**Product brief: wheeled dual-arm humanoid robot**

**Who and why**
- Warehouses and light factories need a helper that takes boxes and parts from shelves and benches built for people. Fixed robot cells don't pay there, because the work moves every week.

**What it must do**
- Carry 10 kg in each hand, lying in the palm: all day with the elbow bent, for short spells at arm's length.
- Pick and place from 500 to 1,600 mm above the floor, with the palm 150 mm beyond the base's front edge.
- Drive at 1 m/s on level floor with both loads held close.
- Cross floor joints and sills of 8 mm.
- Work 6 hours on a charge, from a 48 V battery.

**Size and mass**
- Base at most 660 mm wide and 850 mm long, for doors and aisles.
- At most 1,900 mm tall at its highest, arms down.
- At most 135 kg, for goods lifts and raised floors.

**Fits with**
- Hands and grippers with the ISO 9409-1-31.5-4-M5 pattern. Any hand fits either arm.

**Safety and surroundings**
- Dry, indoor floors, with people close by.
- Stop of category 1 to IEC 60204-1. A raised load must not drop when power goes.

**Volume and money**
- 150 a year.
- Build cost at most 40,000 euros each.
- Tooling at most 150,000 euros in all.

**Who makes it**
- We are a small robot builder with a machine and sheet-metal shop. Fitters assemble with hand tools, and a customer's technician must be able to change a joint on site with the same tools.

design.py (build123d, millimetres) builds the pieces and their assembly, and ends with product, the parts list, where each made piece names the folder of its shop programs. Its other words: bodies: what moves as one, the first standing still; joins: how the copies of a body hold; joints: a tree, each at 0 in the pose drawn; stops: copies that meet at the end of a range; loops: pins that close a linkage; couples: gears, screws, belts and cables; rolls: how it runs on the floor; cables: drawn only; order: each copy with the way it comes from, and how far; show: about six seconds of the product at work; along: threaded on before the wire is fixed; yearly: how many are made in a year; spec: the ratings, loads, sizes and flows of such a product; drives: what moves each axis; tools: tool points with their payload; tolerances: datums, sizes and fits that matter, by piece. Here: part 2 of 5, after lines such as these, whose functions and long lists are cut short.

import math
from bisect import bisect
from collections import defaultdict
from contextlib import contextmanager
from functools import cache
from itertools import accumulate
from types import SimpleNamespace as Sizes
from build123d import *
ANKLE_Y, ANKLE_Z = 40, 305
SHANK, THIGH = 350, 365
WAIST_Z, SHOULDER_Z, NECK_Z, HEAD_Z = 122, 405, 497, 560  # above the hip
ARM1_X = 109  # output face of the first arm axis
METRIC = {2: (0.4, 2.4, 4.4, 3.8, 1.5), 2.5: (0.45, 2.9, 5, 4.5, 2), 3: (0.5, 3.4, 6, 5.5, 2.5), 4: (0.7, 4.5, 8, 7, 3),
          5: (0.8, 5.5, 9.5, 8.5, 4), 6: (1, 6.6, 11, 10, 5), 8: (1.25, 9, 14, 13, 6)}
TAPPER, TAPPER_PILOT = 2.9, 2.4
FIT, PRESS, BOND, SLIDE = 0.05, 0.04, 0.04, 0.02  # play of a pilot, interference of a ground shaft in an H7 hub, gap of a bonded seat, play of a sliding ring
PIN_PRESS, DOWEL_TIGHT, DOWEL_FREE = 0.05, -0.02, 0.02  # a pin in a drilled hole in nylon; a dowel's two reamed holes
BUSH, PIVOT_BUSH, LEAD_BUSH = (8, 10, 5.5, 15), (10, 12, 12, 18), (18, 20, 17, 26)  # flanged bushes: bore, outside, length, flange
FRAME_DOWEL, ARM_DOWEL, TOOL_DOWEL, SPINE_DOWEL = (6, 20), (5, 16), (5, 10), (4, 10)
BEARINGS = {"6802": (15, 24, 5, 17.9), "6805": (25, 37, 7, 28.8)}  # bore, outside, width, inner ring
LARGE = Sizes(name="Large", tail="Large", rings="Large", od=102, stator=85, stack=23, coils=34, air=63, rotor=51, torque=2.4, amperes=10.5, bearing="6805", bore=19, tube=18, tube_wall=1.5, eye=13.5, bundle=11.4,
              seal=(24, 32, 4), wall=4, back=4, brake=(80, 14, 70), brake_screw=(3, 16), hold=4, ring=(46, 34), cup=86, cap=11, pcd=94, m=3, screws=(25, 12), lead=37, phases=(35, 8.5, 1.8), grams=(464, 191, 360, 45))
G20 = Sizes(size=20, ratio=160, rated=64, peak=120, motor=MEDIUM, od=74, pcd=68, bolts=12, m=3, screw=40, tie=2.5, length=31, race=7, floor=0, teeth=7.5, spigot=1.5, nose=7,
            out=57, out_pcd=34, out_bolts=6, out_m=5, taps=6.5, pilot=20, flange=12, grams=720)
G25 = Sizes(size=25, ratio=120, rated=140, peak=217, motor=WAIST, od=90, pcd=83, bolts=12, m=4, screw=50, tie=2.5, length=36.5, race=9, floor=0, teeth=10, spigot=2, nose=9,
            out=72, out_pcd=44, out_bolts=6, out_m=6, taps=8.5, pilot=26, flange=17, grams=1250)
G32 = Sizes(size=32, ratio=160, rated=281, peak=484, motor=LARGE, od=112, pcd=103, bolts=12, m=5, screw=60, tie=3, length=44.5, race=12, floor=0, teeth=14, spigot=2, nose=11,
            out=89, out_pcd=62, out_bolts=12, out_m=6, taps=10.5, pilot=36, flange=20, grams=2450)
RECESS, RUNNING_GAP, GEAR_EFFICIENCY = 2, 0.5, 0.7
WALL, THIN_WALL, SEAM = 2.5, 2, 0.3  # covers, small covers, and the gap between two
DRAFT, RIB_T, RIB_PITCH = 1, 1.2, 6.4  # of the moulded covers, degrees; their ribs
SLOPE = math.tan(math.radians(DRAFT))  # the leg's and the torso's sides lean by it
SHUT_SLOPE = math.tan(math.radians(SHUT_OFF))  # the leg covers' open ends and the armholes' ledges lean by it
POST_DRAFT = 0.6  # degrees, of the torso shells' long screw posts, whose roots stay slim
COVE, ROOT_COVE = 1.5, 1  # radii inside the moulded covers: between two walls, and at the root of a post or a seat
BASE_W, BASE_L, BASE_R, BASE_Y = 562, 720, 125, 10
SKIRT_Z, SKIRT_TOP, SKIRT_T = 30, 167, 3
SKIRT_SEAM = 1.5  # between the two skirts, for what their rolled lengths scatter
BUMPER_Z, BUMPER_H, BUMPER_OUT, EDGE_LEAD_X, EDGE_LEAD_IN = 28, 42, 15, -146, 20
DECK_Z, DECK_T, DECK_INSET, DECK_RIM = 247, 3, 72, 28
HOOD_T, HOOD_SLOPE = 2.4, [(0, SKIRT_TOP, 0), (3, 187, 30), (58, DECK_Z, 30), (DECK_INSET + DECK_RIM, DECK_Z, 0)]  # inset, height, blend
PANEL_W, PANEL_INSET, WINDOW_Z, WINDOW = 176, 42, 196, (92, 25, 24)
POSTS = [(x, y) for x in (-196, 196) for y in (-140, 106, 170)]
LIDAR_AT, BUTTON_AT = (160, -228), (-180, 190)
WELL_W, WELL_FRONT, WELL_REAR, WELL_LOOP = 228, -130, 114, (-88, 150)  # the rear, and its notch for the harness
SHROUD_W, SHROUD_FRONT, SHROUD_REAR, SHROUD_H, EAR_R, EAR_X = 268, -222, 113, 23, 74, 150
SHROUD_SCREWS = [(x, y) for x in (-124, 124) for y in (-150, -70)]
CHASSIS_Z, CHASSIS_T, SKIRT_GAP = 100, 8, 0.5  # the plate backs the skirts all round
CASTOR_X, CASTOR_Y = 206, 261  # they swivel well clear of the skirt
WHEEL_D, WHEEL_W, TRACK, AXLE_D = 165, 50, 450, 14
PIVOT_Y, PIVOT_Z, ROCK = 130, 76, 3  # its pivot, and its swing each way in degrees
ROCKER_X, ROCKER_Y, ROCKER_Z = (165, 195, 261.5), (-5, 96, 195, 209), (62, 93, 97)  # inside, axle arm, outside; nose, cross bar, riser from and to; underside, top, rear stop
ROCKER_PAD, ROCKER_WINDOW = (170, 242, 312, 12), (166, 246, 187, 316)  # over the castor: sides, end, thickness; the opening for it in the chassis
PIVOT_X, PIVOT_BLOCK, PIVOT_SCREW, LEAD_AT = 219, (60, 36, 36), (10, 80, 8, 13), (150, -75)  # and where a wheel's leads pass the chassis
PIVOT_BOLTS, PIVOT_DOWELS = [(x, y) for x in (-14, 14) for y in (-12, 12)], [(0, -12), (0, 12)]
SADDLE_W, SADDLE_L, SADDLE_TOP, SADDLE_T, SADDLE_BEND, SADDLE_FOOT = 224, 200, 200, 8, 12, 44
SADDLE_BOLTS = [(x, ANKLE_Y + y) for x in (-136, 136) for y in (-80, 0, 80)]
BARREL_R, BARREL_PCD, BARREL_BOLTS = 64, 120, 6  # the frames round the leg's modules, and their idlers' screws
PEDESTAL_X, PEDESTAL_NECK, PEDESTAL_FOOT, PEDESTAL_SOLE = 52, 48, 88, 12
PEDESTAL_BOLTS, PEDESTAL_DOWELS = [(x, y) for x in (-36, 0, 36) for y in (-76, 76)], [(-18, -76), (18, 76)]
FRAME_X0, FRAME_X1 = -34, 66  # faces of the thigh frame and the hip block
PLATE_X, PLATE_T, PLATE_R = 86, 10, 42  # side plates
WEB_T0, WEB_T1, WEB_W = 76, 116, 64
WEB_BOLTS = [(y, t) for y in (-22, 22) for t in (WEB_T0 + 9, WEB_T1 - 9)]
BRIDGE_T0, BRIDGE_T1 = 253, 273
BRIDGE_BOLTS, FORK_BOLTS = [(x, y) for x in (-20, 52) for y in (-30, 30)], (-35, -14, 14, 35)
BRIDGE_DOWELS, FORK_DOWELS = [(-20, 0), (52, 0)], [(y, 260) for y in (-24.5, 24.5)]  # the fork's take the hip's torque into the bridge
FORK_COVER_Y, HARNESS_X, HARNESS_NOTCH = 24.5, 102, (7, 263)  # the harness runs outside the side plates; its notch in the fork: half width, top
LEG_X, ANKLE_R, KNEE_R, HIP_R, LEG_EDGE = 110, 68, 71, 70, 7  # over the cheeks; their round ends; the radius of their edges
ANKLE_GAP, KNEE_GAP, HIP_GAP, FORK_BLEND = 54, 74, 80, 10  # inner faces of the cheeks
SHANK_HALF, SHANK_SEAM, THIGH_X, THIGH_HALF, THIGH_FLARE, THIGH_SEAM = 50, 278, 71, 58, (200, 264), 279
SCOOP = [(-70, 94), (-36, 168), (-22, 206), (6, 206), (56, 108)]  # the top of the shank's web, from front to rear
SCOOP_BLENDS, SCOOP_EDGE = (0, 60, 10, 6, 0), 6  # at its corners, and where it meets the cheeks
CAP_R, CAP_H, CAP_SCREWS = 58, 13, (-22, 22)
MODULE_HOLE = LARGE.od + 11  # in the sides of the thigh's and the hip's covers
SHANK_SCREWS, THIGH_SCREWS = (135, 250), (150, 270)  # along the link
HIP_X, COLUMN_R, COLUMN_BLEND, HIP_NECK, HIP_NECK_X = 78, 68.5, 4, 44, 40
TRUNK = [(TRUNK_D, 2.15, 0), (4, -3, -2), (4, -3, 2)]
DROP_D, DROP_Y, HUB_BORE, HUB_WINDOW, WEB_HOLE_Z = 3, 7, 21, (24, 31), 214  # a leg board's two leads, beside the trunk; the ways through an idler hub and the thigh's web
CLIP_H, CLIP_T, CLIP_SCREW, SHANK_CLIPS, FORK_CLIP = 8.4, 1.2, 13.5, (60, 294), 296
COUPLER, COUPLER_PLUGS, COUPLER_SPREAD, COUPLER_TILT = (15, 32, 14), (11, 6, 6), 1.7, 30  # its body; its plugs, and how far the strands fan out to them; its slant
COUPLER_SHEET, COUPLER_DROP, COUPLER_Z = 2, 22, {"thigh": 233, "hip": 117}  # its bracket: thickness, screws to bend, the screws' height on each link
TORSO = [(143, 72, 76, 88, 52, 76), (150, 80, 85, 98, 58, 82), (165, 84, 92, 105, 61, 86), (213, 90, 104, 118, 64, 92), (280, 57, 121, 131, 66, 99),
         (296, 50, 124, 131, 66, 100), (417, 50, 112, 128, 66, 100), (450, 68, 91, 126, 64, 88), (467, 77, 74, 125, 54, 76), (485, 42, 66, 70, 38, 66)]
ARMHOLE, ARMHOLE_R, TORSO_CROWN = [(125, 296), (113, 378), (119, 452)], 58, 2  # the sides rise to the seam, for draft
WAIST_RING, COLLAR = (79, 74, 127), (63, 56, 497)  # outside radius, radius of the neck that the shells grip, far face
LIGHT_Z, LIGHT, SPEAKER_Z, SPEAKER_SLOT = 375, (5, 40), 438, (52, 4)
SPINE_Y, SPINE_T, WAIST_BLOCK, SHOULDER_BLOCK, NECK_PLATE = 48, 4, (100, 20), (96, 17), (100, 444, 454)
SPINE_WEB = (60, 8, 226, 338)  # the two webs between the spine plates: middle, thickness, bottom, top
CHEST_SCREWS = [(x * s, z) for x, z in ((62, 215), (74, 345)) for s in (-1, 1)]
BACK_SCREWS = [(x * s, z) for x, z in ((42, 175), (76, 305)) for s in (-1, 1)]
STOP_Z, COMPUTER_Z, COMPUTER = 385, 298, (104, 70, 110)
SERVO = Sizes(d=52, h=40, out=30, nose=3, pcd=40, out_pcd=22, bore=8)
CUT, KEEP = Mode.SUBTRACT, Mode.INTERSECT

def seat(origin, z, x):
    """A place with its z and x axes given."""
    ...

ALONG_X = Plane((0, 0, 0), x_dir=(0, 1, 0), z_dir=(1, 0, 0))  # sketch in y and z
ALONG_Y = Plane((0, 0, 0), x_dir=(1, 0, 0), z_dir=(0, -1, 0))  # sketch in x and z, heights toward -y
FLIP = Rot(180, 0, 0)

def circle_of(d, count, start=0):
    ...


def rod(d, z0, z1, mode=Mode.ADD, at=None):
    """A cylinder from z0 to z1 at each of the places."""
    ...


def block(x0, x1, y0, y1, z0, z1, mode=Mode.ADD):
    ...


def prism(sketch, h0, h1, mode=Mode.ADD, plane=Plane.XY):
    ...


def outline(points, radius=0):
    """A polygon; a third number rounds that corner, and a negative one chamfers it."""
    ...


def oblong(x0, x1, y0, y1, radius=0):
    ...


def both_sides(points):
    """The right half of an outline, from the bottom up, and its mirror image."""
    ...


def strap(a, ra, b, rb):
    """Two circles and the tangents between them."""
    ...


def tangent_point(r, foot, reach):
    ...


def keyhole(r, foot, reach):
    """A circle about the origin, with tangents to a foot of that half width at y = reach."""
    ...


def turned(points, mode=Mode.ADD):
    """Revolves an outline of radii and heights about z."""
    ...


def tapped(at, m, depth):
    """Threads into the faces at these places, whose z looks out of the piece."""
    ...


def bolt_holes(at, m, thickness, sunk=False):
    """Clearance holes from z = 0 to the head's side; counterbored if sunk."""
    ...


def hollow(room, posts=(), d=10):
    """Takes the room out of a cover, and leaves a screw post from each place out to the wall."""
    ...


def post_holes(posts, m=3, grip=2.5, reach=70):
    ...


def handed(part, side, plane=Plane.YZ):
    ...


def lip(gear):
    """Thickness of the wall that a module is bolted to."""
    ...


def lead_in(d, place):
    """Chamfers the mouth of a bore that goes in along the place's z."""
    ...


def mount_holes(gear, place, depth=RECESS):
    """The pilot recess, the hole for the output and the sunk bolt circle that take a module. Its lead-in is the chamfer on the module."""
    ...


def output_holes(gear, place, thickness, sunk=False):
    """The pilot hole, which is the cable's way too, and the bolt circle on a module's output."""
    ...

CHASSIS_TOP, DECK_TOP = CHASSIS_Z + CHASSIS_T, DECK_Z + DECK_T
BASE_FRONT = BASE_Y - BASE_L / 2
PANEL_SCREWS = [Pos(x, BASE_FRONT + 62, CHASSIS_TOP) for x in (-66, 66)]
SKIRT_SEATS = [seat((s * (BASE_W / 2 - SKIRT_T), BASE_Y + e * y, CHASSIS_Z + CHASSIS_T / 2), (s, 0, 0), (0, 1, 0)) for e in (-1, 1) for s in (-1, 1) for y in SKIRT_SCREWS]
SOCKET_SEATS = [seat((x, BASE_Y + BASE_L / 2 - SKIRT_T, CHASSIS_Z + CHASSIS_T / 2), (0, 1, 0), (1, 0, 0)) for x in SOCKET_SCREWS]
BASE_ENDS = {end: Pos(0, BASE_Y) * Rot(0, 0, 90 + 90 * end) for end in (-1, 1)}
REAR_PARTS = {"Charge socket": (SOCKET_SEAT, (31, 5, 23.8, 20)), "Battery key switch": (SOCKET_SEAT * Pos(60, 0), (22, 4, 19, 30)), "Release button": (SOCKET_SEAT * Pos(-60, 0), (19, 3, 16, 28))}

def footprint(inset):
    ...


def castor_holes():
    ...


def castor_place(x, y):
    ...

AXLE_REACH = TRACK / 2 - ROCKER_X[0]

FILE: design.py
def make_hub_motor_stator():
    with BuildPart() as stator:
        turned([(0, -AXLE_REACH), (AXLE_D / 2, -AXLE_REACH, -0.8), (AXLE_D / 2, -30), (11, -30), (11, -15), (55, -15), (55, 15), (11, 15), (11, 21), (0, 21)])
        block(AXLE_D / 2 - 1, AXLE_D, -AXLE_D, AXLE_D, -AXLE_REACH, -30, CUT)  # flat for the lock screws
    return stator.part


def make_hub_motor_wheel():
    r, w = WHEEL_D / 2, WHEEL_W / 2
    with BuildPart() as wheel:
        turned([(11.05, -w + 2), (64, -w + 2), (66, -w), (r, -w, 8), (r, w, 8), (66, w), (0, w), (0, 21.2), (11.05, 21.2), (11.05, 15.2), (55.5, 15.2), (55.5, -15.2), (11.05, -15.2)])
    return wheel.part


def axle_screws(side):
    return [seat((side * (ROCKER_X[0] + x), BASE_Y, ROCKER_Z[0]), (0, 0, -1), (1, 0, 0)) for x in (8, 22)]


def pivot_seat(side):
    """Where the pivot screw's shoulder stops in the rocker's inner cheek."""
    return seat((side * (ROCKER_X[2] - PIVOT_SCREW[1]), PIVOT_Y, PIVOT_Z), (side, 0, 0), (0, 1, 0))


def make_rocker(side):
    """Its cheeks straddle the pivot block, so the wheel's and the castor's loads both fall between the two bushes. Its nose and its rear step stop on the chassis."""
    (x0, arm, x1), (nose, bar, y0, y1), (low, top, step), (pad0, pad1, end, t) = ROCKER_X, ROCKER_Y, ROCKER_Z, ROCKER_PAD
    half = PIVOT_BLOCK[0] / 2 + 1.1  # over the bushes' flanges
    with BuildPart() as rocker:
        prism(outline([(x0, nose, 3), (arm, nose, 3), (arm, bar, 8.5), (x1, bar, 6), (x1, y0 - 10, 10), (pad1, y1), (x0, y1)]), low, top)
        block(pad0, pad1, ROCKER_WINDOW[2] - 8, y1, top, step)
        block(pad0, pad1, y0, y1, step, CHASSIS_Z)
        prism(outline([(pad0, y0), (pad1, y0), (pad1, end, 6), (pad0, end, 6)]), CHASSIS_Z, CHASSIS_Z + t)
        prism(oblong(PIVOT_X - half, PIVOT_X + half, bar + 10, ROCKER_WINDOW[2] - 12, 5.5), low, top, CUT)
        rod(AXLE_D + 0.03, x0, arm, CUT, [seat((0, BASE_Y, WHEEL_D / 2), (1, 0, 0), (0, 1, 0))])
        tapped(axle_screws(1), 6, WHEEL_D / 2 - low)
        rod(PIVOT_SCREW[0], 0, PIVOT_SCREW[1], CUT, [pivot_seat(1)])
        tapped([pivot_seat(1)], PIVOT_SCREW[2], x1 - x0)
        rod(6, 0, t, CUT, [castor_place(CASTOR_X, BASE_Y + CASTOR_Y) * p for p in castor_holes()])
    return handed(rocker.part, side)


def make_pivot_block():
    """Hangs under the chassis, whose underside is z = 0."""
    w, l, h = PIVOT_BLOCK
    with BuildPart() as part:
        prism(oblong(-w / 2, w / 2, -l / 2, l / 2, 4), -h, 0)
        rod(PIVOT_BUSH[1], -w / 2, w / 2, CUT, [across(0, PIVOT_Z - CHASSIS_Z)])
        tapped([Pos(p) for p in PIVOT_BOLTS], 6, 16)
        rod(ARM_DOWEL[0] + DOWEL_TIGHT, -12, 0, CUT, [Pos(p) for p in PIVOT_DOWELS])
    return part.part


SADDLE_CLIP = Pos(-70, ANKLE_Y - 70, SADDLE_TOP) * Rot(0, 0, 90)


def make_saddle():
    """A bent steel bridge over the battery."""
    x, t, r = SADDLE_W / 2, SADDLE_T, SADDLE_BEND
    half = [(x + SADDLE_FOOT, CHASSIS_TOP, 0), (x + SADDLE_FOOT, CHASSIS_TOP + t, 0), (x, CHASSIS_TOP + t, r), (x, SADDLE_TOP, r + t)]
    under = [(x - t, CHASSIS_TOP, r + t), (x - t, SADDLE_TOP - t, r)]
    with BuildPart() as saddle:
        prism(outline([*both_sides(half), *both_sides(under)[::-1]]), -ANKLE_Y - SADDLE_L / 2, SADDLE_L / 2 - ANKLE_Y, plane=ALONG_Y)
        bolt_holes([Pos(x, y, CHASSIS_TOP) for x, y in SADDLE_BOLTS], 8, t)
        tapped([Pos(x, ANKLE_Y + y, SADDLE_TOP) for x, y in PEDESTAL_BOLTS], 8, t)
        tapped([SADDLE_CLIP * Pos(0, CLIP_SCREW)], 3, t)
        rod(FRAME_DOWEL[0] + DOWEL_TIGHT, SADDLE_TOP - t, SADDLE_TOP, CUT, [Pos(x, ANKLE_Y + y) for x, y in PEDESTAL_DOWELS])
    return saddle.part


POST_D, POST_H = 14, DECK_Z - HOOD_T - CHASSIS_TOP


def make_deck_post():
    with BuildPart() as post:
        rod(POST_D, 0, POST_H)
        tapped([FLIP, Pos(0, 0, POST_H)], 5, 15)
    return post.part


def front_half(inset, reach=SEAM / 2):
    x, r = BASE_W / 2 - inset, BASE_R - inset
    return outline(both_sides([(x, inset - BASE_L / 2, r), (x, -reach, 0)]))


def make_skirt(rear):
    with BuildPart() as skirt:
        prism(front_half(0, SKIRT_SEAM / 2), SKIRT_Z, SKIRT_TOP)
        prism(front_half(SKIRT_T, -1), SKIRT_Z, SKIRT_TOP, CUT)
        bolt_holes([Pos(0, -BASE_Y, 0) * p for p in SKIRT_SEATS[:4]], 4, SKIRT_T)
        rod(7, -1, SKIRT_T + 1, CUT, [seat((EDGE_LEAD_X, -BASE_L / 2, BUMPER_Z + BUMPER_H / 2), (0, 1, 0), (1, 0, 0))])
        if rear:
            bolt_holes([BASE_ENDS[1].inverse() * p for p in SOCKET_SEATS], 4, SKIRT_T)
            for place, (_, _, neck, _) in REAR_PARTS.values():
                rod(neck + 0.2, -SKIRT_T, 0, CUT, [BASE_ENDS[1].inverse() * place])
    return skirt.part


def make_safety_edge():
    with BuildPart() as edge:
        prism(front_half(-BUMPER_OUT), BUMPER_Z, BUMPER_Z + BUMPER_H)
        rims = [e for e in edge.edges() if abs(e.tangent_at(0.5).Z) < 0.1 and e.center().Y < -1]
        fillet(rims, 12)
        prism(front_half(-BUMPER_OUT - 1) - front_half(1.5 - BUMPER_OUT, -1), BUMPER_Z + 13, BUMPER_Z + 16, CUT)  # the groove over its lower lip
        prism(front_half(0, -1), BUMPER_Z, BUMPER_Z + BUMPER_H, CUT)
    return edge.part


def hood_section(inside=0, below=0):
    """The hood's slope as insets and heights, moved inward by inside and carried on down by below."""
    lines = []
    for (u0, z0, _), (u1, z1, _) in zip(HOOD_SLOPE, HOOD_SLOPE[1:]):
        way = Vector(u1 - u0, z1 - z0).normalized()
        lines.append((Vector(u0, z0) + Vector(way.Y, -way.X) * inside, way))
    meet = lambda p, a, q, b: p + a * ((q - p).cross(b).Z / a.cross(b).Z)
    corners = [meet(*lines[0], Vector(0, SKIRT_TOP - below), Vector(1, 0)), *[meet(*a, *b) for a, b in zip(lines, lines[1:])]]
    return [(c.X, c.Y, r and r - inside) for c, (_, _, r) in zip(corners, HOOD_SLOPE)]


def hood_body(inside=0, below=0):
    """The solid under the hood's face."""
    x, y = BASE_W / 2 - BASE_R, BASE_L / 2 - BASE_R
    profile = outline([(BASE_R - u, z, r) for u, z, r in hood_section(inside, below)] + [(0, DECK_Z - inside, 0), (0, SKIRT_TOP - below, 0)])
    with BuildPart() as hood:
        block(-x, x, BASE_Y - y, BASE_Y + y, SKIRT_TOP - below, DECK_Z - inside)
        for turn, (sx, sy), side in ((0, (1, 1), y), (90, (-1, 1), x), (180, (-1, -1), y), (270, (1, -1), x)):
            corner = Pos(sx * x, BASE_Y + sy * y) * Rot(0, 0, turn)
            face = corner * (Plane.XZ * profile)
            revolve(face, Axis(corner.position, (0, 0, 1)), 90)
            extrude(face, 2 * side, dir=Plane(corner).y_dir * -1)
    return hood.part


def panel_outline(gap):
    return outline(both_sides([(PANEL_W / 2 - gap, BASE_FRONT - 10, 0), (PANEL_W / 2 - gap, BASE_FRONT + PANEL_INSET - gap, 12)]))


def make_hood():
    with BuildPart() as hood:
        add(hood_body())
        add(hood_body(HOOD_T, 1), mode=CUT)
        prism(footprint(-1), SKIRT_TOP + 0.1, DECK_Z - 0.1, KEEP)  # room for the sheet's scatter
        prism(footprint(DECK_INSET + DECK_RIM), SKIRT_TOP, DECK_Z, CUT)
        prism(panel_outline(0), SKIRT_TOP, DECK_Z, CUT)
        rod(7, DECK_Z - 2 * HOOD_T, DECK_Z, CUT, [Pos(x, y) for x, y in POSTS])
        rod(26, DECK_Z - 4 * HOOD_T, DECK_Z, CUT, [Pos(*BUTTON_AT)])
    return hood.part


WINDOW_SEAT = seat((0, BASE_FRONT + 4, WINDOW_Z), (0, -1, 0), (1, 0, 0))
WINDOW_SCREWS = [WINDOW_SEAT * Pos(x, 0, -WINDOW[2]) * FLIP for x in (-53, 53)]


def window_outline(grow=0):
    x, r = (WINDOW[0] - WINDOW[1]) / 2, WINDOW[1] / 2 + grow
    return strap((-x, 0), r, (x, 0), r)


def make_sensor_panel():
    back = WINDOW_SEAT.position.Y + WINDOW[2]
    with BuildPart() as panel:
        add(hood_body())
        add(hood_body(HOOD_T + 0.6, 1), mode=CUT)
        prism(panel_outline(SEAM), SKIRT_TOP, DECK_Z, KEEP)
        loft([Plane(WINDOW_SEAT).offset(h) * window_outline(g) for h, g in ((0, 2.5), (-WINDOW[2], 13))], ruled=True)  # the raised bezel
        block(-75, 75, back - 4, back, CHASSIS_TOP, WINDOW_Z + 10)  # the leg that it stands on
        block(-75, 75, back - 4, BASE_FRONT + 70, CHASSIS_TOP, CHASSIS_TOP + 4)
        prism(window_outline(0.3), -WINDOW[2], 1, CUT, Plane(WINDOW_SEAT))
        rod(TAPPER_PILOT, -10, 0, CUT, WINDOW_SCREWS)
        bolt_holes(PANEL_SCREWS, 4, 4)
    return panel.part


def make_depth_camera():
    with BuildPart() as camera:
        prism(window_outline(), -WINDOW[2], 0)
        prism(strap((-53, 0), 6, (53, 0), 6), -WINDOW[2] - 2, -WINDOW[2])
        rod(METRIC[3][1], -WINDOW[2] - 2, -WINDOW[2], CUT, [Pos(x, 0) for x in (-53, 53)])
        rod(11, -0.8, 0, CUT, [Pos(x, 0) for x in (-22, 22)])  # its two imagers
        rod(5, -0.8, 0, CUT, [Pos(x, 0) for x in (-2, 8)])
    return camera.part


LIDAR_SCREWS = [Pos(x, 0) for x in (-16, 16)]


def make_deck(end):
    """The front (-1) or the rear (1) deck, which come off with the robot standing."""
    with BuildPart() as deck:
        prism(footprint(DECK_INSET), DECK_Z, DECK_TOP)
        block(-BASE_W, BASE_W, WELL_REAR + end * SEAM, end * BASE_L, DECK_Z, DECK_TOP, KEEP)
        prism(outline(both_sides([(WELL_W / 2, WELL_FRONT, 4), (WELL_W / 2, WELL_REAR, 0)])), DECK_Z, DECK_TOP, CUT)
        prism(oblong(-WELL_W / 2, WELL_LOOP[0], 0, WELL_LOOP[1], 8), DECK_Z, DECK_TOP, CUT)
        bolt_holes([Pos(x, y, DECK_Z) for x, y in POSTS], 5, DECK_T)
        bolt_holes([Pos(x, y, DECK_Z) for x, y in SHROUD_SCREWS] + [Pos(*LIDAR_AT, DECK_Z) * Rot(0, 0, -45) * p for p in LIDAR_SCREWS], 3, DECK_T)
        rod(10, DECK_Z, DECK_TOP, CUT, [Pos(*LIDAR_AT)])
        rod(16.2, DECK_Z, DECK_TOP, CUT, [Pos(*BUTTON_AT)])
    return deck.part


def make_lidar():
    with BuildPart() as lidar:
        turned([(0, 0), (25, 0), (25, 8), (23, 8), (23, 34, 22), (0, 34)])
        tapped([p * FLIP for p in LIDAR_SCREWS], 3, 7)
    return lidar.part


def make_panel_part(head, height, neck, depth):
    """A button or socket for a round panel hole: its head stands on z = 0."""
    with BuildPart() as part:
        turned([(0, height), (head / 2 - 2.5, height), (head / 2 - 2.5, height - 1), (head / 2, height - 1, -0.6), (head / 2, 0), (neck / 2, 0), (neck / 2, -depth), (0, -depth)])
    return part.part


def make_shroud():
    """The rim round the ankle's well; its sides rise over the ankle's ends."""
    x, ear = SHROUD_W / 2, [Pos(0, ANKLE_Y, ANKLE_Z) * Rot(0, s * 90, 0) for s in (-1, 1)]
    with BuildPart() as shroud:
        loft([Plane.XY.offset(DECK_TOP + h) * oblong(-x - g, x + g, SHROUD_FRONT - g / 2, SHROUD_REAR, 30 + g) for h, g in ((0, 6), (SHROUD_H, 0))], ruled=True)
        for place in ear:
            revolve(place * (Plane.XZ * outline([(0, WELL_W / 2), (EAR_R, WELL_W / 2), (EAR_R, x + 2, 8), (EAR_R - 30, EAR_X, 30), (0, EAR_X)])), Axis(place.position, Plane(place).z_dir))
        prism(outline([(ANKLE_Y - 165, DECK_TOP + SHROUD_H - 1), (ANKLE_Y - 50, ANKLE_Z + 48), (ANKLE_Y, DECK_TOP + SHROUD_H - 1)]), 2 - x, x - 2, plane=ALONG_X)
        prism(outline(both_sides([(WELL_W / 2, SHROUD_FRONT + 7, 20), (WELL_W / 2, SHROUD_REAR + 1, 0)])), DECK_TOP, ANKLE_Z + EAR_R + 1, CUT)
        rod(2 * EAR_R - 16, 0, x, CUT, ear)
        block(-200, 200, SHROUD_FRONT - 20, SHROUD_REAR + 20, DECK_TOP - 50, DECK_TOP, CUT)
        rod(TAPPER_PILOT, DECK_TOP, DECK_TOP + 11, CUT, [Pos(x, y) for x, y in SHROUD_SCREWS])
    return shroud.part


# ================================================================ leg: each link about its lower axis, z along it, the drive side toward +x
def across(x, z=0):
    return seat((x, 0, z), (1, 0, 0), (0, 0, -1))


def side_seat(side, x, y, z):
    return seat((side * x, y, z), (side, 0, 0), (0, 1, 0))


def fore_aft(end, y, points):
    """Places on a face that looks to the front (-1) or the rear (1)."""
    return [seat((x, end * y, z), (0, end, 0), (1, 0, 0)) for x, z in points]


def idler_screws(x):
    return [across(x) * FLIP * p for p in circle_of(BARREL_PCD, BARREL_BOLTS, 30)]


def leg_barrel(x0, x1):
    """The bore, lip and idler threads of a frame whose faces lie at x0 and x1."""
    mount = across(x1 - lip(G32))
    rod(G32.od + 1, x0 - mount.position.X, -RECESS, CUT, [mount])
    lead_in(G32.od + 1, across(x0))
    mount_holes(G32, mount)
    tapped(idler_screws(x0), 4, 12)


def make_pedestal():
    low = SADDLE_TOP - ANKLE_Z
    with BuildPart() as pedestal:
        prism(outline(both_sides([(PEDESTAL_FOOT, low, 0), (PEDESTAL_FOOT, low + PEDESTAL_SOLE, 3), (PEDESTAL_NECK, low + PEDESTAL_SOLE, 10), (PEDESTAL_NECK, 0, 0)])), -PEDESTAL_X, PEDESTAL_X, plane=ALONG_X)
        rod(2 * BARREL_R, -PEDESTAL_X, PEDESTAL_X, at=[across(0)])
        fillet([e for e in pedestal.edges().filter_by(Axis.X) if abs(abs(e.center().Y) - PEDESTAL_NECK) < 0.01 and e.center().Z > -60], 10)
        leg_barrel(-PEDESTAL_X, PEDESTAL_X)
        bolt_holes([Pos(x, y, low) for x, y in PEDESTAL_BOLTS], 8, PEDESTAL_SOLE)
        rod(FRAME_DOWEL[0] + DOWEL_FREE, low, low + PEDESTAL_SOLE, CUT, [Pos(p) for p in PEDESTAL_DOWELS])
    return pedestal.part


def make_output_hub(length):
    """Bridges from a leg module's output to the side plate."""
    r, pilot = 38, G32.pilot / 2
    with BuildPart() as hub:
        turned([(pilot + FIT / 2, 0, -0.5), (r, 0, -0.5), (r, length, -0.5), (pilot, length), (pilot, length + 3, -0.5), (12.5, length + 3, -1), (12.5, 3), (pilot + FIT / 2, 3)])
        bolt_holes(circle_of(G32.out_pcd, G32.out_bolts), G32.out_m, length)
    return hub.part


def make_idler_hub(length):
    """A cup over a leg module's tail, with the axle for the other side plate."""
    bore, _, width, collar = BEARINGS["6805"]
    pilot, cup = (G32.od + 1 - FIT) / 2, LARGE.od / 2 + 1
    with BuildPart() as hub:
        turned([(cup, -3), (pilot, -3, -0.5), (pilot, 0), (BARREL_R, 0, -0.3), (BARREL_R, 5, -0.5), (cup + 3, 5), (cup + 3, length - 2, -1), (collar / 2 - 0.3, length - 2), (collar / 2 - 0.3, length),
                (bore / 2 + 0.005, length), (bore / 2 + 0.005, length + width, -0.5), (HUB_BORE / 2, length + width, -1), (HUB_BORE / 2, length - 6, -1), (cup, length - 6)])
        bolt_holes(circle_of(BARREL_PCD, BARREL_BOLTS, 30), 4, 5)
        if length > 40:
            rod(HUB_WINDOW[0], cup - 3, cup + 4, CUT, [seat((0, 0, HUB_WINDOW[1]), (-1, 0, 0), (0, 0, 1))])  # the harness leaves here
    return hub.part


def plate_axis(y, drive):
    """A leg axis in a side plate, whose inner face is z = 0."""
    if drive:
        output_holes(G32, Pos(0, y) * Rot(0, 0, 90), PLATE_T, sunk=True)
    else:
        _, race, width, _ = BEARINGS["6805"]  # it slides in, finds its depth short of the shoulder, and is bonded there
        rod(race + BOND, 0, width + RUNNING_GAP, CUT, [Pos(0, y)])
        lead_in(race + BOND, Pos(0, y))
        rod(race - 4, width, PLATE_T, CUT, [Pos(0, y)])


SHANK_COVER_HOLES = [(x, t) for t in SHANK_SCREWS for x in (-28, 28)]


def cap_holes(axis_at):
    return [(x, axis_at - 44) for x in CAP_SCREWS]


def make_shank_plate(drive):
    """Carries the ankle and the knee on one side."""
    with BuildPart() as plate:
        prism(strap((0, 0), PLATE_R, (0, SHANK), PLATE_R - 2), 0, PLATE_T)
        for y0, y1 in ((145, 195), (205, 285)):
            prism(oblong(-17, 17, y0, y1, 10), 0, PLATE_T, CUT)
        plate_axis(0, drive)
        plate_axis(SHANK, drive)
        bolt_holes([Pos(x, y) for x, y in WEB_BOLTS], 6, PLATE_T, sunk=True)
        rod(3, 0, PLATE_T, CUT, [Pos(x, y) for x, y in SHANK_COVER_HOLES + cap_holes(SHANK) + [(CLIP_SCREW, t) for t in SHANK_CLIPS if drive]])
    return plate.part


def make_shank_web():
    """Ties the shank's two plates together."""
    with BuildPart() as web:
        block(-PLATE_X, PLATE_X, -WEB_W / 2, WEB_W / 2, WEB_T0, WEB_T1)
        for s in (-1, 1):
            prism(oblong(s * 3, s * (PLATE_X - 24), 6 - WEB_W / 2, WEB_W / 2 - 6, 10), WEB_T0 + 6, WEB_T1, CUT)
        tapped([side_seat(s, PLATE_X, y, t) for s in (-1, 1) for y, t in WEB_BOLTS], 6, 18)
    return web.part


THIGH_COVER_SEATS = lambda e: [side_seat(1, FRAME_X1, e * 36, THIGH_SCREWS[0])] + [side_seat(s, PLATE_X + PLATE_T, e * FORK_COVER_Y, THIGH_SCREWS[1]) for s in (-1, 1)]


def make_trunk_clip(width):
    """A hook that its screw draws down on the strands, which run along x."""
    y, h, t = width / 2, CLIP_H, CLIP_T
    with BuildPart() as clip:
        prism(outline([(CLIP_SCREW + 3.5, 0), (CLIP_SCREW + 3.5, t), (y + t, t), (y + t, h + t, 3 + t), (-y - t, h + t, 3 + t), (-y - t, 0), (-y, 0), (-y, h, 3), (y, h, 3), (y, 0)]), -4, 4, plane=ALONG_X)
        bolt_holes([Pos(0, CLIP_SCREW)], 3, t)
    return clip.part


# A coupler's bracket lies about the middle of its two screws, on the open face of the thigh frame or the hip block.
BRACKET_SCREWS = [side_seat(-1, 0, y, 0) for y in (-16, 16)]
BRACKET_BEND = Pos(0, 0, -COUPLER_DROP) * Rot(0, 90 - COUPLER_TILT, 0)
COUPLER_SEAT, COUPLER_SCREWS, COUPLER_REACH = BRACKET_BEND * Pos(13, 0), [Pos(0, y) for y in (-20.5, 20.5)], 18


def bracket_place(link):
    return Pos(FRAME_X0, 0, COUPLER_Z[link])


def fanned(wide, deep, spread):
    """A strand's place where the bundle opens out round the signal cable."""
    return TRUNK[0][1] + (wide - TRUNK[0][1]) * spread, deep * spread


def make_coupler_bracket():
    """Holds a trunk coupler where a hand reaches it once the link's covers are off."""
    t, (h, w, _) = COUPLER_SHEET, COUPLER
    tip = [(p.X, p.Z) for p in ((COUPLER_SEAT * Pos(12, 0, z)).position for z in (0, -t))]
    with BuildPart() as bracket:
        prism(outline([(0, 4.5), (0, -COUPLER_DROP, t), *tip, (-t, -COUPLER_DROP - t * math.tan(math.radians(COUPLER_TILT / 2)), 2 * t), (-t, 4.5)][::-1]), -25, 25, plane=ALONG_Y)
        prism(oblong(-h / 2 - 0.2, h / 2 + 0.2, -w / 2 - 0.2, w / 2 + 0.2, 2), -t, 0, CUT, Plane(COUPLER_SEAT))
        tapped([COUPLER_SEAT * p for p in COUPLER_SCREWS], 3, t)
        bolt_holes(BRACKET_SCREWS, 3, t)
    return bracket.part


def make_trunk_coupler():
    """Drawn with the three keyed plugs of each of its two lengths of trunk in their sockets."""
    h, w, length = COUPLER
    with BuildPart() as coupler:
        prism(oblong(-h / 2, h / 2, -w / 2, w / 2, 2), -length / 2, length / 2)
        prism(oblong(-h / 2, h / 2, -w / 2 - 8, w / 2 + 8, 2), 0, 2)
        bolt_holes(COUPLER_SCREWS, 3, 2)
        for d, (_, wide, deep) in zip(COUPLER_PLUGS, TRUNK):
            y, x = fanned(wide, deep, COUPLER_SPREAD)
            rod(d, -COUPLER_REACH, COUPLER_REACH, at=[Pos(x, y)])
    return coupler.part

def make_thigh_frame():
    """Holds the knee's module and runs up to the fork."""
    with BuildPart() as frame:
        prism(keyhole(BARREL_R, PLATE_R, BRIDGE_T0), FRAME_X0, FRAME_X1, plane=ALONG_X)
        for z0, z1, y0, y1 in ((66, 142, 52, 46), (158, BRIDGE_T0 - 26, 44, 39)):
            prism(outline(both_sides([(y0, z0), (y1, z1)]), 10), FRAME_X0, FRAME_X1 - 6, CUT, ALONG_X)
        leg_barrel(FRAME_X0, FRAME_X1)
        tapped([Pos(x, y, BRIDGE_T0) for x, y in BRIDGE_BOLTS], 8, 20)
        rod(FRAME_DOWEL[0] + DOWEL_TIGHT, BRIDGE_T0 - 16, BRIDGE_T0, CUT, [Pos(p) for p in BRIDGE_DOWELS])
        tapped([THIGH_COVER_SEATS(e)[0] for e in (-1, 1)] + [bracket_place("thigh") * p for p in BRACKET_SCREWS], 3, 10)
        rod(LEAD_BUSH[1], -6, 0, CUT, [across(FRAME_X1, WEB_HOLE_Z)])  # the trunk crosses to the drive side
    return frame.part


FORK_BOLT_Z = (BRIDGE_T0 + BRIDGE_T1) / 2


def make_fork_bridge():
    """Joins the thigh frame to the fork's plates."""
    with BuildPart() as bridge:
        block(-PLATE_X, PLATE_X, -PLATE_R, PLATE_R, BRIDGE_T0, BRIDGE_T1)
        prism(oblong(-8, 40, -28, 28, 10), BRIDGE_T0, BRIDGE_T1, CUT)
        bolt_holes([Pos(x, y, BRIDGE_T0) for x, y in BRIDGE_BOLTS], 8, BRIDGE_T1 - BRIDGE_T0, sunk=True)
        rod(FRAME_DOWEL[0] + DOWEL_FREE, BRIDGE_T0, BRIDGE_T1, CUT, [Pos(p) for p in BRIDGE_DOWELS])
        tapped([side_seat(s, PLATE_X, y, FORK_BOLT_Z) for s in (-1, 1) for y in FORK_BOLTS], 6, 18)
        rod(FRAME_DOWEL[0] + DOWEL_TIGHT, -16, 0, CUT, [side_seat(1, PLATE_X, y, z) for y, z in FORK_DOWELS])
    return bridge.part


def make_fork_plate(drive):
    """One side of the hip's fork."""
    with BuildPart() as plate:
        prism(keyhole(PLATE_R, PLATE_R, BRIDGE_T0 - THIGH), 0, PLATE_T, plane=Plane.XY.shift_origin((0, THIGH, 0)))
        plate_axis(THIGH, drive)
        if drive:
            rod(FRAME_DOWEL[0] + DOWEL_FREE, 0, PLATE_T, CUT, [Pos(p) for p in FORK_DOWELS])
            prism(strap((0, 0), HARNESS_NOTCH[0], (0, HARNESS_NOTCH[1]), HARNESS_NOTCH[0]), 0, PLATE_T, CUT)
            rod(3, 0, PLATE_T, CUT, [Pos(CLIP_SCREW, FORK_CLIP)])
        bolt_holes([Pos(x, FORK_BOLT_Z) for x in FORK_BOLTS], 6, PLATE_T, sunk=True)
        rod(3, 0, PLATE_T, CUT, [Pos(x, y) for x, y in [(s * FORK_COVER_Y, THIGH_SCREWS[1]) for s in (-1, 1)] + cap_holes(THIGH)])
    return plate.part


WAIST_OUTPUT = seat((0, 0, WAIST_Z), (0, 0, -1), (1, 0, 0))
HIP_COVER_SEATS = lambda e: [side_seat(1, HIP_NECK_X, e * 39.5, 98), side_seat(-1, -FRAME_X0, e * 39.5, 98)]


def make_hip_block():
    """Holds the hip's module, and the waist's output on its top."""
    with BuildPart() as hip:
        rod(2 * BARREL_R, FRAME_X0, FRAME_X1, at=[across(0)])
        block(FRAME_X0, HIP_NECK_X, -HIP_NECK, HIP_NECK, 0, WAIST_Z)
        fillet([e for e in hip.edges().filter_by(Axis.X) if abs(abs(e.center().Y) - HIP_NECK) < 0.01 and e.center().Z < 60], 10)
        prism(outline(both_sides([(26, 40, 0), (26, 62, 10), (35, 72, 10), (35, WAIST_Z - 10, 9.5)])), FRAME_X0, HIP_NECK_X - 8, CUT, ALONG_X)
        block(FRAME_X0, HIP_NECK_X - 8, -23, 23, -BARREL_R, 0, CUT)  # for the driver, to the waist's screws
        leg_barrel(FRAME_X0, FRAME_X1)
        output_holes(G25, WAIST_OUTPUT, 10)
        tapped(HIP_COVER_SEATS(-1) + HIP_COVER_SEATS(1) + [bracket_place("hip") * p for p in BRACKET_SCREWS], 3, 10)
    return hip.part


def drafted(half, end, depth=150, radius=0, slope=SLOPE):
    """A plan that narrows by the draft from the seam to the front (-1) or the rear (1)."""
    return outline(both_sides([(half + end * depth * slope, -depth), (half - end * depth * slope, depth)]), radius)


def beyond(z, end, side=1, slope=SLOPE):
    """A side outline of all that lies above (1) or below (-1) a drafted top or bottom."""
    rise = side * end * 150 * slope
    return outline([(-150, z + rise), (150, z - rise), (150, z + side * 100), (-150, z + side * 100)][::side])


def gable(ridge):
    """A side outline of what lies under a leg cover's open end, which falls to the front and to the rear."""
    eaves = ridge - 100 * SHUT_SLOPE
    return outline([(0, ridge), (-100, eaves), (100, eaves)])


def rims(slab):
    """The edges of a slab across x that run along its curved and long sides."""
    return [e for e in slab.edges() if abs(e.tangent_at(0.5).X) < 0.05 and (e.geom_type != GeomType.LINE or abs(e.tangent_at(0.5).Z) > 0.1)]


def creases(solid, least):
    """The edges at which a solid's faces meet at more than that angle."""
    normals = defaultdict(list)
    for face in solid.faces():
        for edge in face.edges():
            normals[edge].append(face.normal_at(edge.position_at(0.5)))
    return [edge for edge, pair in normals.items() if pair[0].get_angle(pair[-1]) > least]


def rounded_slab(profile, x0, x1, edge):
    """A side outline between two faces across x, with rounded edges."""
    with BuildPart() as slab:
        prism(profile, x0, x1, plane=ALONG_X)
        fillet([e for e in rims(slab) if x0 < 0 or e.center().X > x0 + 1], edge)
    return slab.part


def drafted_slab(profile, half, edge, end):
    """The same about the middle, its sides drafted for the front (-1) or the rear (1) half."""
    profile = handed(profile, -end)
    with BuildPart() as slab:
        prism(profile, 0, half + 2, plane=ALONG_X)
        prism(drafted(half, -1), -300, 600, KEEP)
        fillet([e for e in rims(slab) if e.center().X > 1], edge)
        mirror(about=Plane.YZ)
    return handed(slab.part, -end, Plane.XZ)


def cover_half(end):
    """Keeps the front (-1) or the rear (1) of a cover."""
    block(-300, 300, end * SEAM / 2, end * 300, -300, 600, KEEP)


def ribbed(room, seats, end):
    """A moulded cover's room, less two ribs beside each screw, which bear on the frame."""
    with BuildPart() as space:
        add(room)
        for x, y, z in (seat.position for seat in seats):
            for rib in (z - RIB_PITCH / 2, z + RIB_PITCH / 2):
                tip, root = RIB_T / 2, RIB_T / 2 + 60 * SLOPE
                prism(outline([(y - end * 5, rib - tip), (y + end * 55, rib - root), (y + end * 55, rib + root), (y - end * 5, rib + tip)][::end]), x, math.copysign(LEG_X, x), CUT, ALONG_X)
    return space.part


def cover_grip(seat):
    """From the frame to the outer face of a moulded cover."""
    x, y = abs(seat.position.X), abs(seat.position.Y)
    return (LEG_X if x > THIGH_X else THIGH_X) - SLOPE * y - x


def drilled_cover(moulding, seats):
    with BuildPart() as cover:
        add(moulding)
        bolt_holes(seats, 3, LEG_X - PLATE_X)
    return cover.part


@cache
def shank_body(wall, end):
    """The shank's skin, or with wall its room, drafted for that half."""
    r, half, top = ANKLE_R - wall, SHANK_HALF - wall, SHANK_SEAM + wall + 1
    with BuildSketch() as profile:
        with BuildLine():  # the rear is waisted, for the thigh to fold against
            front, rear = tangent_point(r, half, top), tangent_point(r, half, 96)
            ThreePointArc(rear, (0, -r), (-front[0], front[1]))
            Polyline((-front[0], front[1]), (-half, top), (half, top), (half, 96), rear)
        make_face()
        fillet(profile.vertices().sort_by_distance((half, 96, 0))[0], 120)
    scoop = [(y + wall * a, z - wall * b - end * SLOPE * y, r and r - wall) for (y, z), (a, b), r in zip(SCOOP, ((1.1, 0), (1.1, 0), (0.7, 1), (-0.6, 1), (-1.2, 0)), SCOOP_BLENDS)]
    with BuildPart() as gap:
        prism(outline([*scoop, (scoop[-1][0], 300), (scoop[0][0], 300)]), -LEG_X, LEG_X, plane=ALONG_X)
        prism(drafted(KNEE_GAP + wall, -end), 0, 300, KEEP)
        fillet([e for e in gap.edges() if abs(e.center().X) > 1 and scoop[0][0] + 1 < e.center().Y < scoop[-1][0] - 1 and e.center().Z < 250], SCOOP_EDGE + wall)
    with BuildPart() as shank:
        add(drafted_slab(profile.sketch, LEG_X - wall, LEG_EDGE - wall, end))
        add(gap.part, mode=CUT)
        prism(beyond(SHANK_SEAM + wall, end, slope=SHUT_SLOPE), -150, 150, CUT, ALONG_X)
        if wall:
            fillet([e for e in creases(shank.part, 10) if e.center().Y * end > half - 1 and e.center().Z < SHANK_SCREWS[1]], COVE)
    return shank.part


def shank_cover_seats(end):
    return [side_seat(s, PLATE_X + PLATE_T, y, t) for s in (-1, 1) for y, t in SHANK_COVER_HOLES if y * end > 0]


def shank_moulding(end):
    with BuildPart() as cover:
        add(shank_body(0, end))
        add(ribbed(shank_body(WALL, end), shank_cover_seats(end), end), mode=CUT)
        cover_half(end)
        prism(drafted(ANKLE_GAP + 1.2, end), -80, 51, CUT)  # for the pedestal
        if end > 0:
            extrude(ALONG_Y * oblong(WALL + 0.1 - LEG_X, -PLATE_X - PLATE_T, -80, 23, 4), 80, dir=(0, 1, 0), taper=DRAFT, mode=CUT)  # the trunk stands still in this slot while the shank leans
    return cover.part


def make_shank_cover(end):
    return drilled_cover(shank_moulding(end), shank_cover_seats(end))


def cheek_seats(side=1):
    return [side_seat(side, PLATE_X + PLATE_T, y, z) for y, z in cap_holes(0)]


def cheek(profile, gap, ridge):
    """The round end of a fork's cheek, about its axis."""
    with BuildPart() as cover:
        add(rounded_slab(profile(0), gap, LEG_X, LEG_EDGE))
        hollow(rounded_slab(profile(WALL), gap - 1, LEG_X - WALL, LEG_EDGE - WALL), cheek_seats(), 9)
        prism(gable(ridge), 0, LEG_X, CUT, ALONG_X)
        bolt_holes(cheek_seats(), 3, LEG_X - PLATE_X - PLATE_T)
        rod(70, LEG_X - 2 * WALL, LEG_X, CUT, [across(0)])  # the harness turns in under the cap
    return cover.part


def make_knee_cheek():
    ridge = SHANK_SEAM + SEAM - SHANK

    def profile(wall):
        with BuildSketch() as sketch:
            Circle(KNEE_R - wall)
            add(oblong(wall - SHANK_HALF, SHANK_HALF - wall, ridge - KNEE_R * SHUT_SLOPE - wall, 0))
            fillet([v for v in sketch.vertices() if -65 < v.Y < -20], 16 + wall)
        return sketch.sketch
    return cheek(profile, KNEE_GAP, ridge)


def make_hip_cheek():
    ridge, r = THIGH_SEAM + SEAM - THIGH, FORK_BLEND
    low, middle = ridge - HIP_R * SHUT_SLOPE, ridge - THIGH_HALF * SHUT_SLOPE + r + 1
    profile = lambda wall: keyhole(HIP_R - wall, THIGH_HALF - wall, low - wall)
    with BuildPart() as corner:  # rounds the fork's inside corner
        prism(profile(0) - profile(WALL), HIP_GAP - 0.8 * r, HIP_GAP, plane=ALONG_X)
        block(0, HIP_GAP, -HIP_R, HIP_R, low, middle, KEEP)
        rod(2 * r, -HIP_R, HIP_R, CUT, fore_aft(1, 0, [(HIP_GAP - r, middle)]))
        prism(gable(ridge), 0, LEG_X, CUT, ALONG_X)
    with BuildPart() as cover:
        add(cheek(profile, HIP_GAP, ridge))
        add(corner.part)
    return cover.part


def make_leg_cap():
    screws, standing = [Pos(y, z) for y, z in cap_holes(0)], (Align.CENTER, Align.CENTER, Align.MIN)
    with BuildPart() as room:
        turned([(0, 0), (CAP_R - 2.2, 0), (CAP_R - 2.5, 5.2, 2.8), (CAP_R - 24.2, CAP_H - 2.2, 58), (0, CAP_H - 2.2)])
        with Locations(*screws):
            Cone(5, 5.3, CAP_H, align=standing, mode=CUT)
    with BuildPart() as cap:
        turned([(0, 0), (CAP_R, 0), (CAP_R - 0.4, 7, 5), (CAP_R - 24, CAP_H, 60), (0, CAP_H)])
        add(room.part, mode=CUT)
        bolt_holes(screws, 3, 3)
        with Locations(*[p * Pos(0, 0, 3) for p in screws]):
            Cone(3.1, 3.3, CAP_H, align=standing, mode=CUT)
    return cap.part


@cache
def thigh_body(wall, end):
    """The thigh's skin, or with wall its room, drafted for that half."""
    x, y, edge = THIGH_X - wall, THIGH_HALF - wall, LEG_EDGE - wall
    rows = [(THIGH_FLARE[0] - 16, x), (THIGH_FLARE[0] - 4, x + 0.8), (THIGH_FLARE[0] + 8, x + 5 - wall / 5), (THIGH_FLARE[1], LEG_X - wall * 1.1), (THIGH_SEAM + wall + 1, LEG_X - wall)]
    with BuildPart() as bridge:
        prism(beyond(THIGH_SEAM - wall, end, slope=SHUT_SLOPE), -150, 150, plane=ALONG_X)
        if wall:
            block(-150, 150, end * y, end * 150, THIGH_FLARE[1], THIGH_SEAM)
            fillet(bridge.edges().filter_by(Axis.X).sort_by_distance((0, end * y, THIGH_SEAM - wall))[0], COVE)
        prism(drafted(HIP_GAP + wall if wall else 140, -end), 0, 600, KEEP)
    with BuildPart() as thigh:
        add(drafted_slab(keyhole(KNEE_R - wall, y, rows[0][0]), x, edge, end))
        block(-LEG_X, LEG_X, -KNEE_R, KNEE_R, rows[0][0] - 2, THIGH, CUT)
        start = thigh.faces().sort_by(Axis.Z)[-1]
        loft([start, *[Plane.XY.offset(z) * drafted(w, end, y, edge) for z, w in rows[1:]]], ruled=True)
        add(bridge.part, mode=CUT)
    return thigh.part


def thigh_moulding(end):
    with BuildPart() as cover:
        add(thigh_body(0, end))
        add(ribbed(thigh_body(WALL, end), THIGH_COVER_SEATS(end), end), mode=CUT)
        cover_half(end)
        rod(MODULE_HOLE, -LEG_X, LEG_X, CUT, [across(0)])
    return cover.part


def make_thigh_cover(end):
    return drilled_cover(thigh_moulding(end), THIGH_COVER_SEATS(end))


@cache
def hip_body(wall):
    with BuildPart() as hip:
        rod(2 * (HIP_R - wall), wall - HIP_X, HIP_X - wall, at=[across(0)])
        fillet(hip.edges().filter_by(GeomType.CIRCLE), 5 - wall)
        rod(2 * (COLUMN_R - wall), 0, WAIST_Z + wall, at=[Rot(0, 0, 45)])
        if not wall:
            fillet([e for e in hip.edges() if e.geom_type not in (GeomType.LINE, GeomType.CIRCLE)], COLUMN_BLEND)
    return hip.part


def make_hip_cover(end):
    with BuildPart() as cover:
        add(hip_body(0))
        hollow(hip_body(WALL), HIP_COVER_SEATS(end), 9)
        cover_half(end)
        post_holes(HIP_COVER_SEATS(end))
        rod(MODULE_HOLE, -LEG_X, LEG_X, CUT, [across(0)])
    return cover.part


# ================================================================ torso, about the hip
WAIST_MOUNT = WAIST_OUTPUT * Pos(0, 0, -G25.nose)
WAIST_BLOCK_Z = WAIST_Z + RUNNING_GAP
SHOULDER_FACE = ARM1_X - RUNNING_GAP
SPINE_BOLTS = {"waist": [(x, WAIST_BLOCK_Z + 11) for x in (-43, -28, 28, 43)],
               "web": [(s * SPINE_WEB[0], z) for s in (-1, 1) for z in (SPINE_WEB[2] + 10, SPINE_WEB[3] - 10)],
               "shoulder": [(s * (SHOULDER_FACE - 9), SHOULDER_Z + z) for s in (-1, 1) for z in (-40, -28, 28, 40)],
               "neck": [(x, (NECK_PLATE[1] + NECK_PLATE[2]) / 2) for x in (-38, 38)]}
SPINE_DOWELS = {"waist": [(x, WAIST_BLOCK_Z + 11) for x in (-35.5, 35.5)], "shoulder": [(s * (SHOULDER_FACE - 9), SHOULDER_Z) for s in (-1, 1)]}
COMPUTER_SCREWS = [(x, COMPUTER_Z + z) for x in (-42, 42) for z in (-45, 45)]
ARMHOLE_SCREWS = [(y, SHOULDER_Z + 17) for y in (-38, 38)]


def arm1_mount(side):
    return seat((side * (ARM1_X - G20.nose), 0, SHOULDER_Z), (side, 0, 0), (0, 0, 1))


def make_waist_block():
    """The torso frame's foot, round the waist's module."""
    w, h = WAIST_BLOCK
    with BuildPart() as part:
        block(-w / 2, w / 2, -SPINE_Y, SPINE_Y, WAIST_BLOCK_Z, WAIST_BLOCK_Z + h)
        mount_holes(G25, WAIST_MOUNT, h - lip(G25))
        lead_in(G25.od + FIT, WAIST_MOUNT * Pos(0, 0, lip(G25) - h))
        for end in (-1, 1):
            tapped(fore_aft(end, SPINE_Y, SPINE_BOLTS["waist"]), 4, 10)
            rod(SPINE_DOWEL[0] + DOWEL_TIGHT, -9, 0, CUT, fore_aft(end, SPINE_Y, SPINE_DOWELS["waist"]))
    return part.part


def make_shoulder_block():
    """Holds an arm's first module between the spine plates."""
    h, t = SHOULDER_BLOCK
    with BuildPart() as part:
        block(SHOULDER_FACE - t, SHOULDER_FACE, -SPINE_Y, SPINE_Y, SHOULDER_Z - h / 2, SHOULDER_Z + h / 2)
        mount_holes(G20, arm1_mount(1), t - lip(G20))
        lead_in(G20.od + FIT, arm1_mount(1) * Pos(0, 0, lip(G20) - t))
        for end in (-1, 1):
            rod(SPINE_DOWEL[0] + DOWEL_TIGHT, -9, 0, CUT, fore_aft(end, SPINE_Y, SPINE_DOWELS["shoulder"][1:]))
            tapped(fore_aft(end, SPINE_Y, [p for p in SPINE_BOLTS["shoulder"] if p[0] > 0]), 4, 12)
        tapped([side_seat(1, SHOULDER_FACE, y, z) for y, z in ARMHOLE_SCREWS], 3, 9)
    return part.part


def make_neck_plate():
    """The torso frame's top, under the neck's servo."""
    w, z0, z1 = NECK_PLATE
    with BuildPart() as plate:
        block(-w / 2, w / 2, -SPINE_Y, SPINE_Y, z0, z1)
        rod(20, z0, z1, CUT)
        bolt_holes([Pos(0, 0, z1) * FLIP * p for p in circle_of(SERVO.pcd, 4, 45)], 3, z1 - z0, sunk=True)
        for end in (-1, 1):
            tapped(fore_aft(end, SPINE_Y, SPINE_BOLTS["neck"]), 4, 12)
    return plate.part


def make_spine_web():
    """Keeps the two spine plates from racking."""
    x, t, z0, z1 = SPINE_WEB
    with BuildPart() as web:
        block(x - t / 2, x + t / 2, -SPINE_Y, SPINE_Y, z0, z1)
        prism(oblong(18 - SPINE_Y, SPINE_Y - 18, z0 + 22, z1 - 22, 15), x - t, x + t, CUT, ALONG_X)
        for end in (-1, 1):
            tapped(fore_aft(end, SPINE_Y, [p for p in SPINE_BOLTS["web"] if p[0] > 0]), 4, 12)
    return web.part


def make_spine_plate(end):
    """The frame's front or rear plate, flat."""
    edge = SHOULDER_FACE - 2
    with BuildPart() as plate:
        prism(outline(both_sides([(50, WAIST_BLOCK_Z + 2, 3), (50, 160, 20), (84, 235, 20), (edge, 352, 20), (edge, NECK_PLATE[2], 4)])), 0, SPINE_T)
        for x, z0, z1 in ((28, 160, 235), (30, 262, 334), (70, 378, 432)):
            prism(oblong(-x, x, z0, z1, 10), 0, SPINE_T, CUT)
        bolt_holes([Pos(x, z) for points in SPINE_BOLTS.values() for x, z in points], 4, SPINE_T)
        rod(SPINE_DOWEL[0] + DOWEL_FREE, 0, SPINE_T, CUT, [Pos(x, z) for points in SPINE_DOWELS.values() for x, z in points])
        rod(METRIC[3][1] if end < 0 else 12, 0, SPINE_T, CUT, [Pos(x, z) for x, z in CHEST_SCREWS])
        if end > 0:
            rod(3, 0, SPINE_T, CUT, [Pos(x, z) for x, z in BACK_SCREWS])
            bolt_holes([Pos(x, z) for x, z in COMPUTER_SCREWS], 4, SPINE_T)
    return plate.part


def make_computer():
    w, d, h = COMPUTER
    with BuildPart() as case:
        block(-w / 2, w / 2, SPINE_Y - d, SPINE_Y, COMPUTER_Z - h / 2, COMPUTER_Z + h / 2)
        fillet(case.edges().filter_by(Axis.Y), 4)
        for x in range(-40, 41, 10):
            block(x - 3, x + 3, SPINE_Y - d, SPINE_Y - d + 14, COMPUTER_Z - h / 2, COMPUTER_Z + h / 2, CUT)  # fins
        rod(54, -2, 0, CUT, fore_aft(1, SPINE_Y, [(0, COMPUTER_Z)]))  # the fan's outlet
        tapped(fore_aft(1, SPINE_Y, COMPUTER_SCREWS), 4, 10)
    return case.part


@cache
def torso_body(wall):
    """The torso's faceted skin, or with wall its room."""
    sections = []
    for k, (z, facet, front, half, side, back) in enumerate(TORSO):
        w = wall * (1.5 if k in (0, 1, 7, 8) else 1.05)
        rise = wall * {0: 1, 8: -0.8, 9: -1}.get(k, 0)
        points = both_sides([(facet - w / 3, w - front, 10), (half - w, w / 2 - side, 14 - wall), (half - w + TORSO_CROWN, 0, 0), (half - w, side - w / 2, 14 - wall), (0.6 * half - w / 3, back - w, 25 - wall)])
        sections.append(Plane.XY.offset(z + rise) * outline(points))
    with BuildPart() as torso:
        loft(sections, ruled=True)
    return torso.part


def armhole(side, inset):
    """All that lies outside the armhole's curve."""
    low, middle, high = [(side * (x - inset), z) for x, z in ARMHOLE]
    with BuildSketch() as sketch:
        with BuildLine():
            ThreePointArc(low, middle, high)
            Polyline(high, (side * 200, high[1]), (side * 200, low[1]), low)
        make_face()
    return sketch.sketch


def cones(d, z0, z1, at, mode=Mode.ADD):
    """Drafted posts or cores, d across at z0, that widen toward z1."""
    with Locations(*[place * Pos(0, 0, (z0 + z1) / 2) for place in at]):
        Cone(d / 2, d / 2 + (z1 - z0) * math.tan(math.radians(POST_DRAFT)), z1 - z0, mode=mode)


def shoulder_cove(end):
    """What rounds the room's corner under a shoulder; it runs out where the side turns to the front (-1) or the rear (1)."""
    seam = [v for v in torso_body(WALL).vertices().sort_by(Axis.Z) if v.X > 0 and abs(v.Y) < SEAM]
    low, corner, high = [(v.X + 0.1, v.Z + 0.1) for v in seam[-3:]]
    with BuildPart() as cove:
        extrude(ALONG_Y * outline([low, (*corner, 2 * COVE), high, (150, high[1]), (150, low[1])]), 70, dir=(-TORSO_CROWN, end * (TORSO[-2][4] - WALL), 0))
        block(corner[0] - 2 * COVE, 150, -70, 70, corner[1] - 2 * COVE, 600, KEEP)
    return cove.part


def torso_half(wall, end, posts=(), d=0):
    """The skin or the room of one shell, its top and bottom drafted, less its posts or their cores. The room's corners at the neck, the shoulders and the waist are round."""
    with BuildPart() as half:
        add(torso_body(wall))
        for z, side in ((TORSO[0][0] + wall, -1), (TORSO[-1][0] - wall, 1)):
            prism(beyond(z - side * 0.01, end, side), -150, 150, CUT, ALONG_X)
        if wall:
            block(-300, 300, end * SEAM / 4, end * 300, 0, 600, KEEP)
            fillet([e for e in half.faces().sort_by(Axis.Z)[-1].edges() if abs(e.center().Y) > SEAM], COVE)
            fillet([e for e in half.edges() if abs(e.center().Z - TORSO[1][0]) < 0.01 and abs(e.center().Y) > SEAM], 2 * COVE)
            fillet([e for e in half.faces().sort_by(Axis.Z)[0].edges() if abs(e.center().Y) > SEAM], COVE)
            add([handed(shoulder_cove(end), side) for side in (-1, 1)], mode=CUT)
        if posts:
            cones(d, 0 if wall else BACK_GRIP, 80, posts, CUT)
        if wall and posts:
            fillet([e for e in creases(half.part, 45) for p in posts if math.dist(tuple(e.center())[::2], tuple(p.position)[::2]) < d and abs(e.center().Y - p.position.Y) > d], ROOT_COVE)
    return half.part


def arm_openings(end):
    """What the two armholes take out of the front (-1) or the rear (1) shell."""
    with BuildPart() as openings:
        for side in (-1, 1):
            extrude(ALONG_Y * armhole(side, 0), 130, dir=(0, end, 0), taper=DRAFT)
        for (_, z), side in ((ARMHOLE[0], -1), (ARMHOLE[-1], 1)):
            prism(beyond(z, end, side, SHUT_SLOPE), -250, 250, CUT, ALONG_X)
        rod(2 * ARMHOLE_R, -150, 150, at=[across(0, SHOULDER_Z)])
    return openings.part


def torso_shell(end, skin, room):
    add(skin)
    add(room, mode=CUT)
    cover_half(end)
    add(arm_openings(end), mode=CUT)
    rod(2 * WAIST_RING[1] + SEAM, TORSO[0][0] - 1, TORSO[0][0] + RING_GROOVE, CUT)
    rod(2 * WAIST_RING[1] + 3 + SEAM, TORSO[0][0] + RING_GROOVE, TORSO[0][0] + RING_GROOVE + 2.8, CUT)
    rod(2 * COLLAR[1] + SEAM, TORSO[-1][0] - 3 * WALL, TORSO[-1][0] + 1, CUT)


LIGHT_Y, STOP_Y, BACK_GRIP, RING_GROOVE = 110, TORSO[6][5], 2.5, WALL + 1.5
BACK_POSTS = fore_aft(1, SPINE_Y + SPINE_T, BACK_SCREWS)


def light_outline(grow=0):
    w, h = LIGHT
    return strap((0, LIGHT_Z - (h - w) / 2), w / 2 + grow, (0, LIGHT_Z + (h - w) / 2), w / 2 + grow)


def make_chest_shell():
    posts = fore_aft(-1, SPINE_Y + SPINE_T, CHEST_SCREWS)
    with BuildPart() as room:
        add(torso_half(WALL, -1, posts, 5.6))
        extrude(ALONG_Y.offset(LIGHT_Y) * light_outline(2.2), 10, dir=(0, -1, 0), taper=-DRAFT, mode=CUT)  # the light's seat
        fillet([e for e in creases(room.part, 45) if abs(e.center().X) < LIGHT[0] and e.center().Y < -LIGHT_Y - ROOT_COVE], ROOT_COVE)
    with BuildPart() as shell:
        torso_shell(-1, torso_half(0, -1), room.part)
        rod(TAPPER_PILOT, 0, 11, CUT, posts)
        extrude(ALONG_Y.offset(LIGHT_Y - 1) * light_outline(0.3), 12, dir=(0, -1, 0), taper=DRAFT, mode=CUT)
        x, r = (SPEAKER_SLOT[0] - SPEAKER_SLOT[1]) / 2, SPEAKER_SLOT[1] / 2
        prism(strap((-x, SPEAKER_Z), r, (x, SPEAKER_Z), r), 80, 130, CUT, ALONG_Y)
    return shell.part


def make_light_bar():
    with BuildPart() as bar:
        prism(light_outline(), LIGHT_Y, LIGHT_Y + 6, plane=ALONG_Y)
        prism(light_outline(4), LIGHT_Y - 4, LIGHT_Y, plane=ALONG_Y)
    return bar.part


def back_skin():
    return torso_half(0, 1, BACK_POSTS, METRIC[3][2] + 0.4)


def make_back_shell():
    with BuildPart() as shell:
        torso_shell(1, back_skin(), torso_half(WALL, 1, BACK_POSTS, 10))
        bolt_holes(BACK_POSTS, 3, BACK_GRIP)
        rod(22.3, -10, 10, CUT, fore_aft(1, STOP_Y, [(0, STOP_Z)]))
        for z in (180, 190, 200, 304, 314, 324, 334):
            prism(strap((-28, z), 2, (28, z), 2), -130, -60, CUT, ALONG_Y)
    return shell.part


def make_stop_button():
    with BuildPart() as button:
        turned([(0, 30), (20, 28, 6), (20, 17), (11, 15), (11, 6), (14.5, 6), (14.5, 0), (11, 0), (11, -40), (0, -40)])
    return button.part
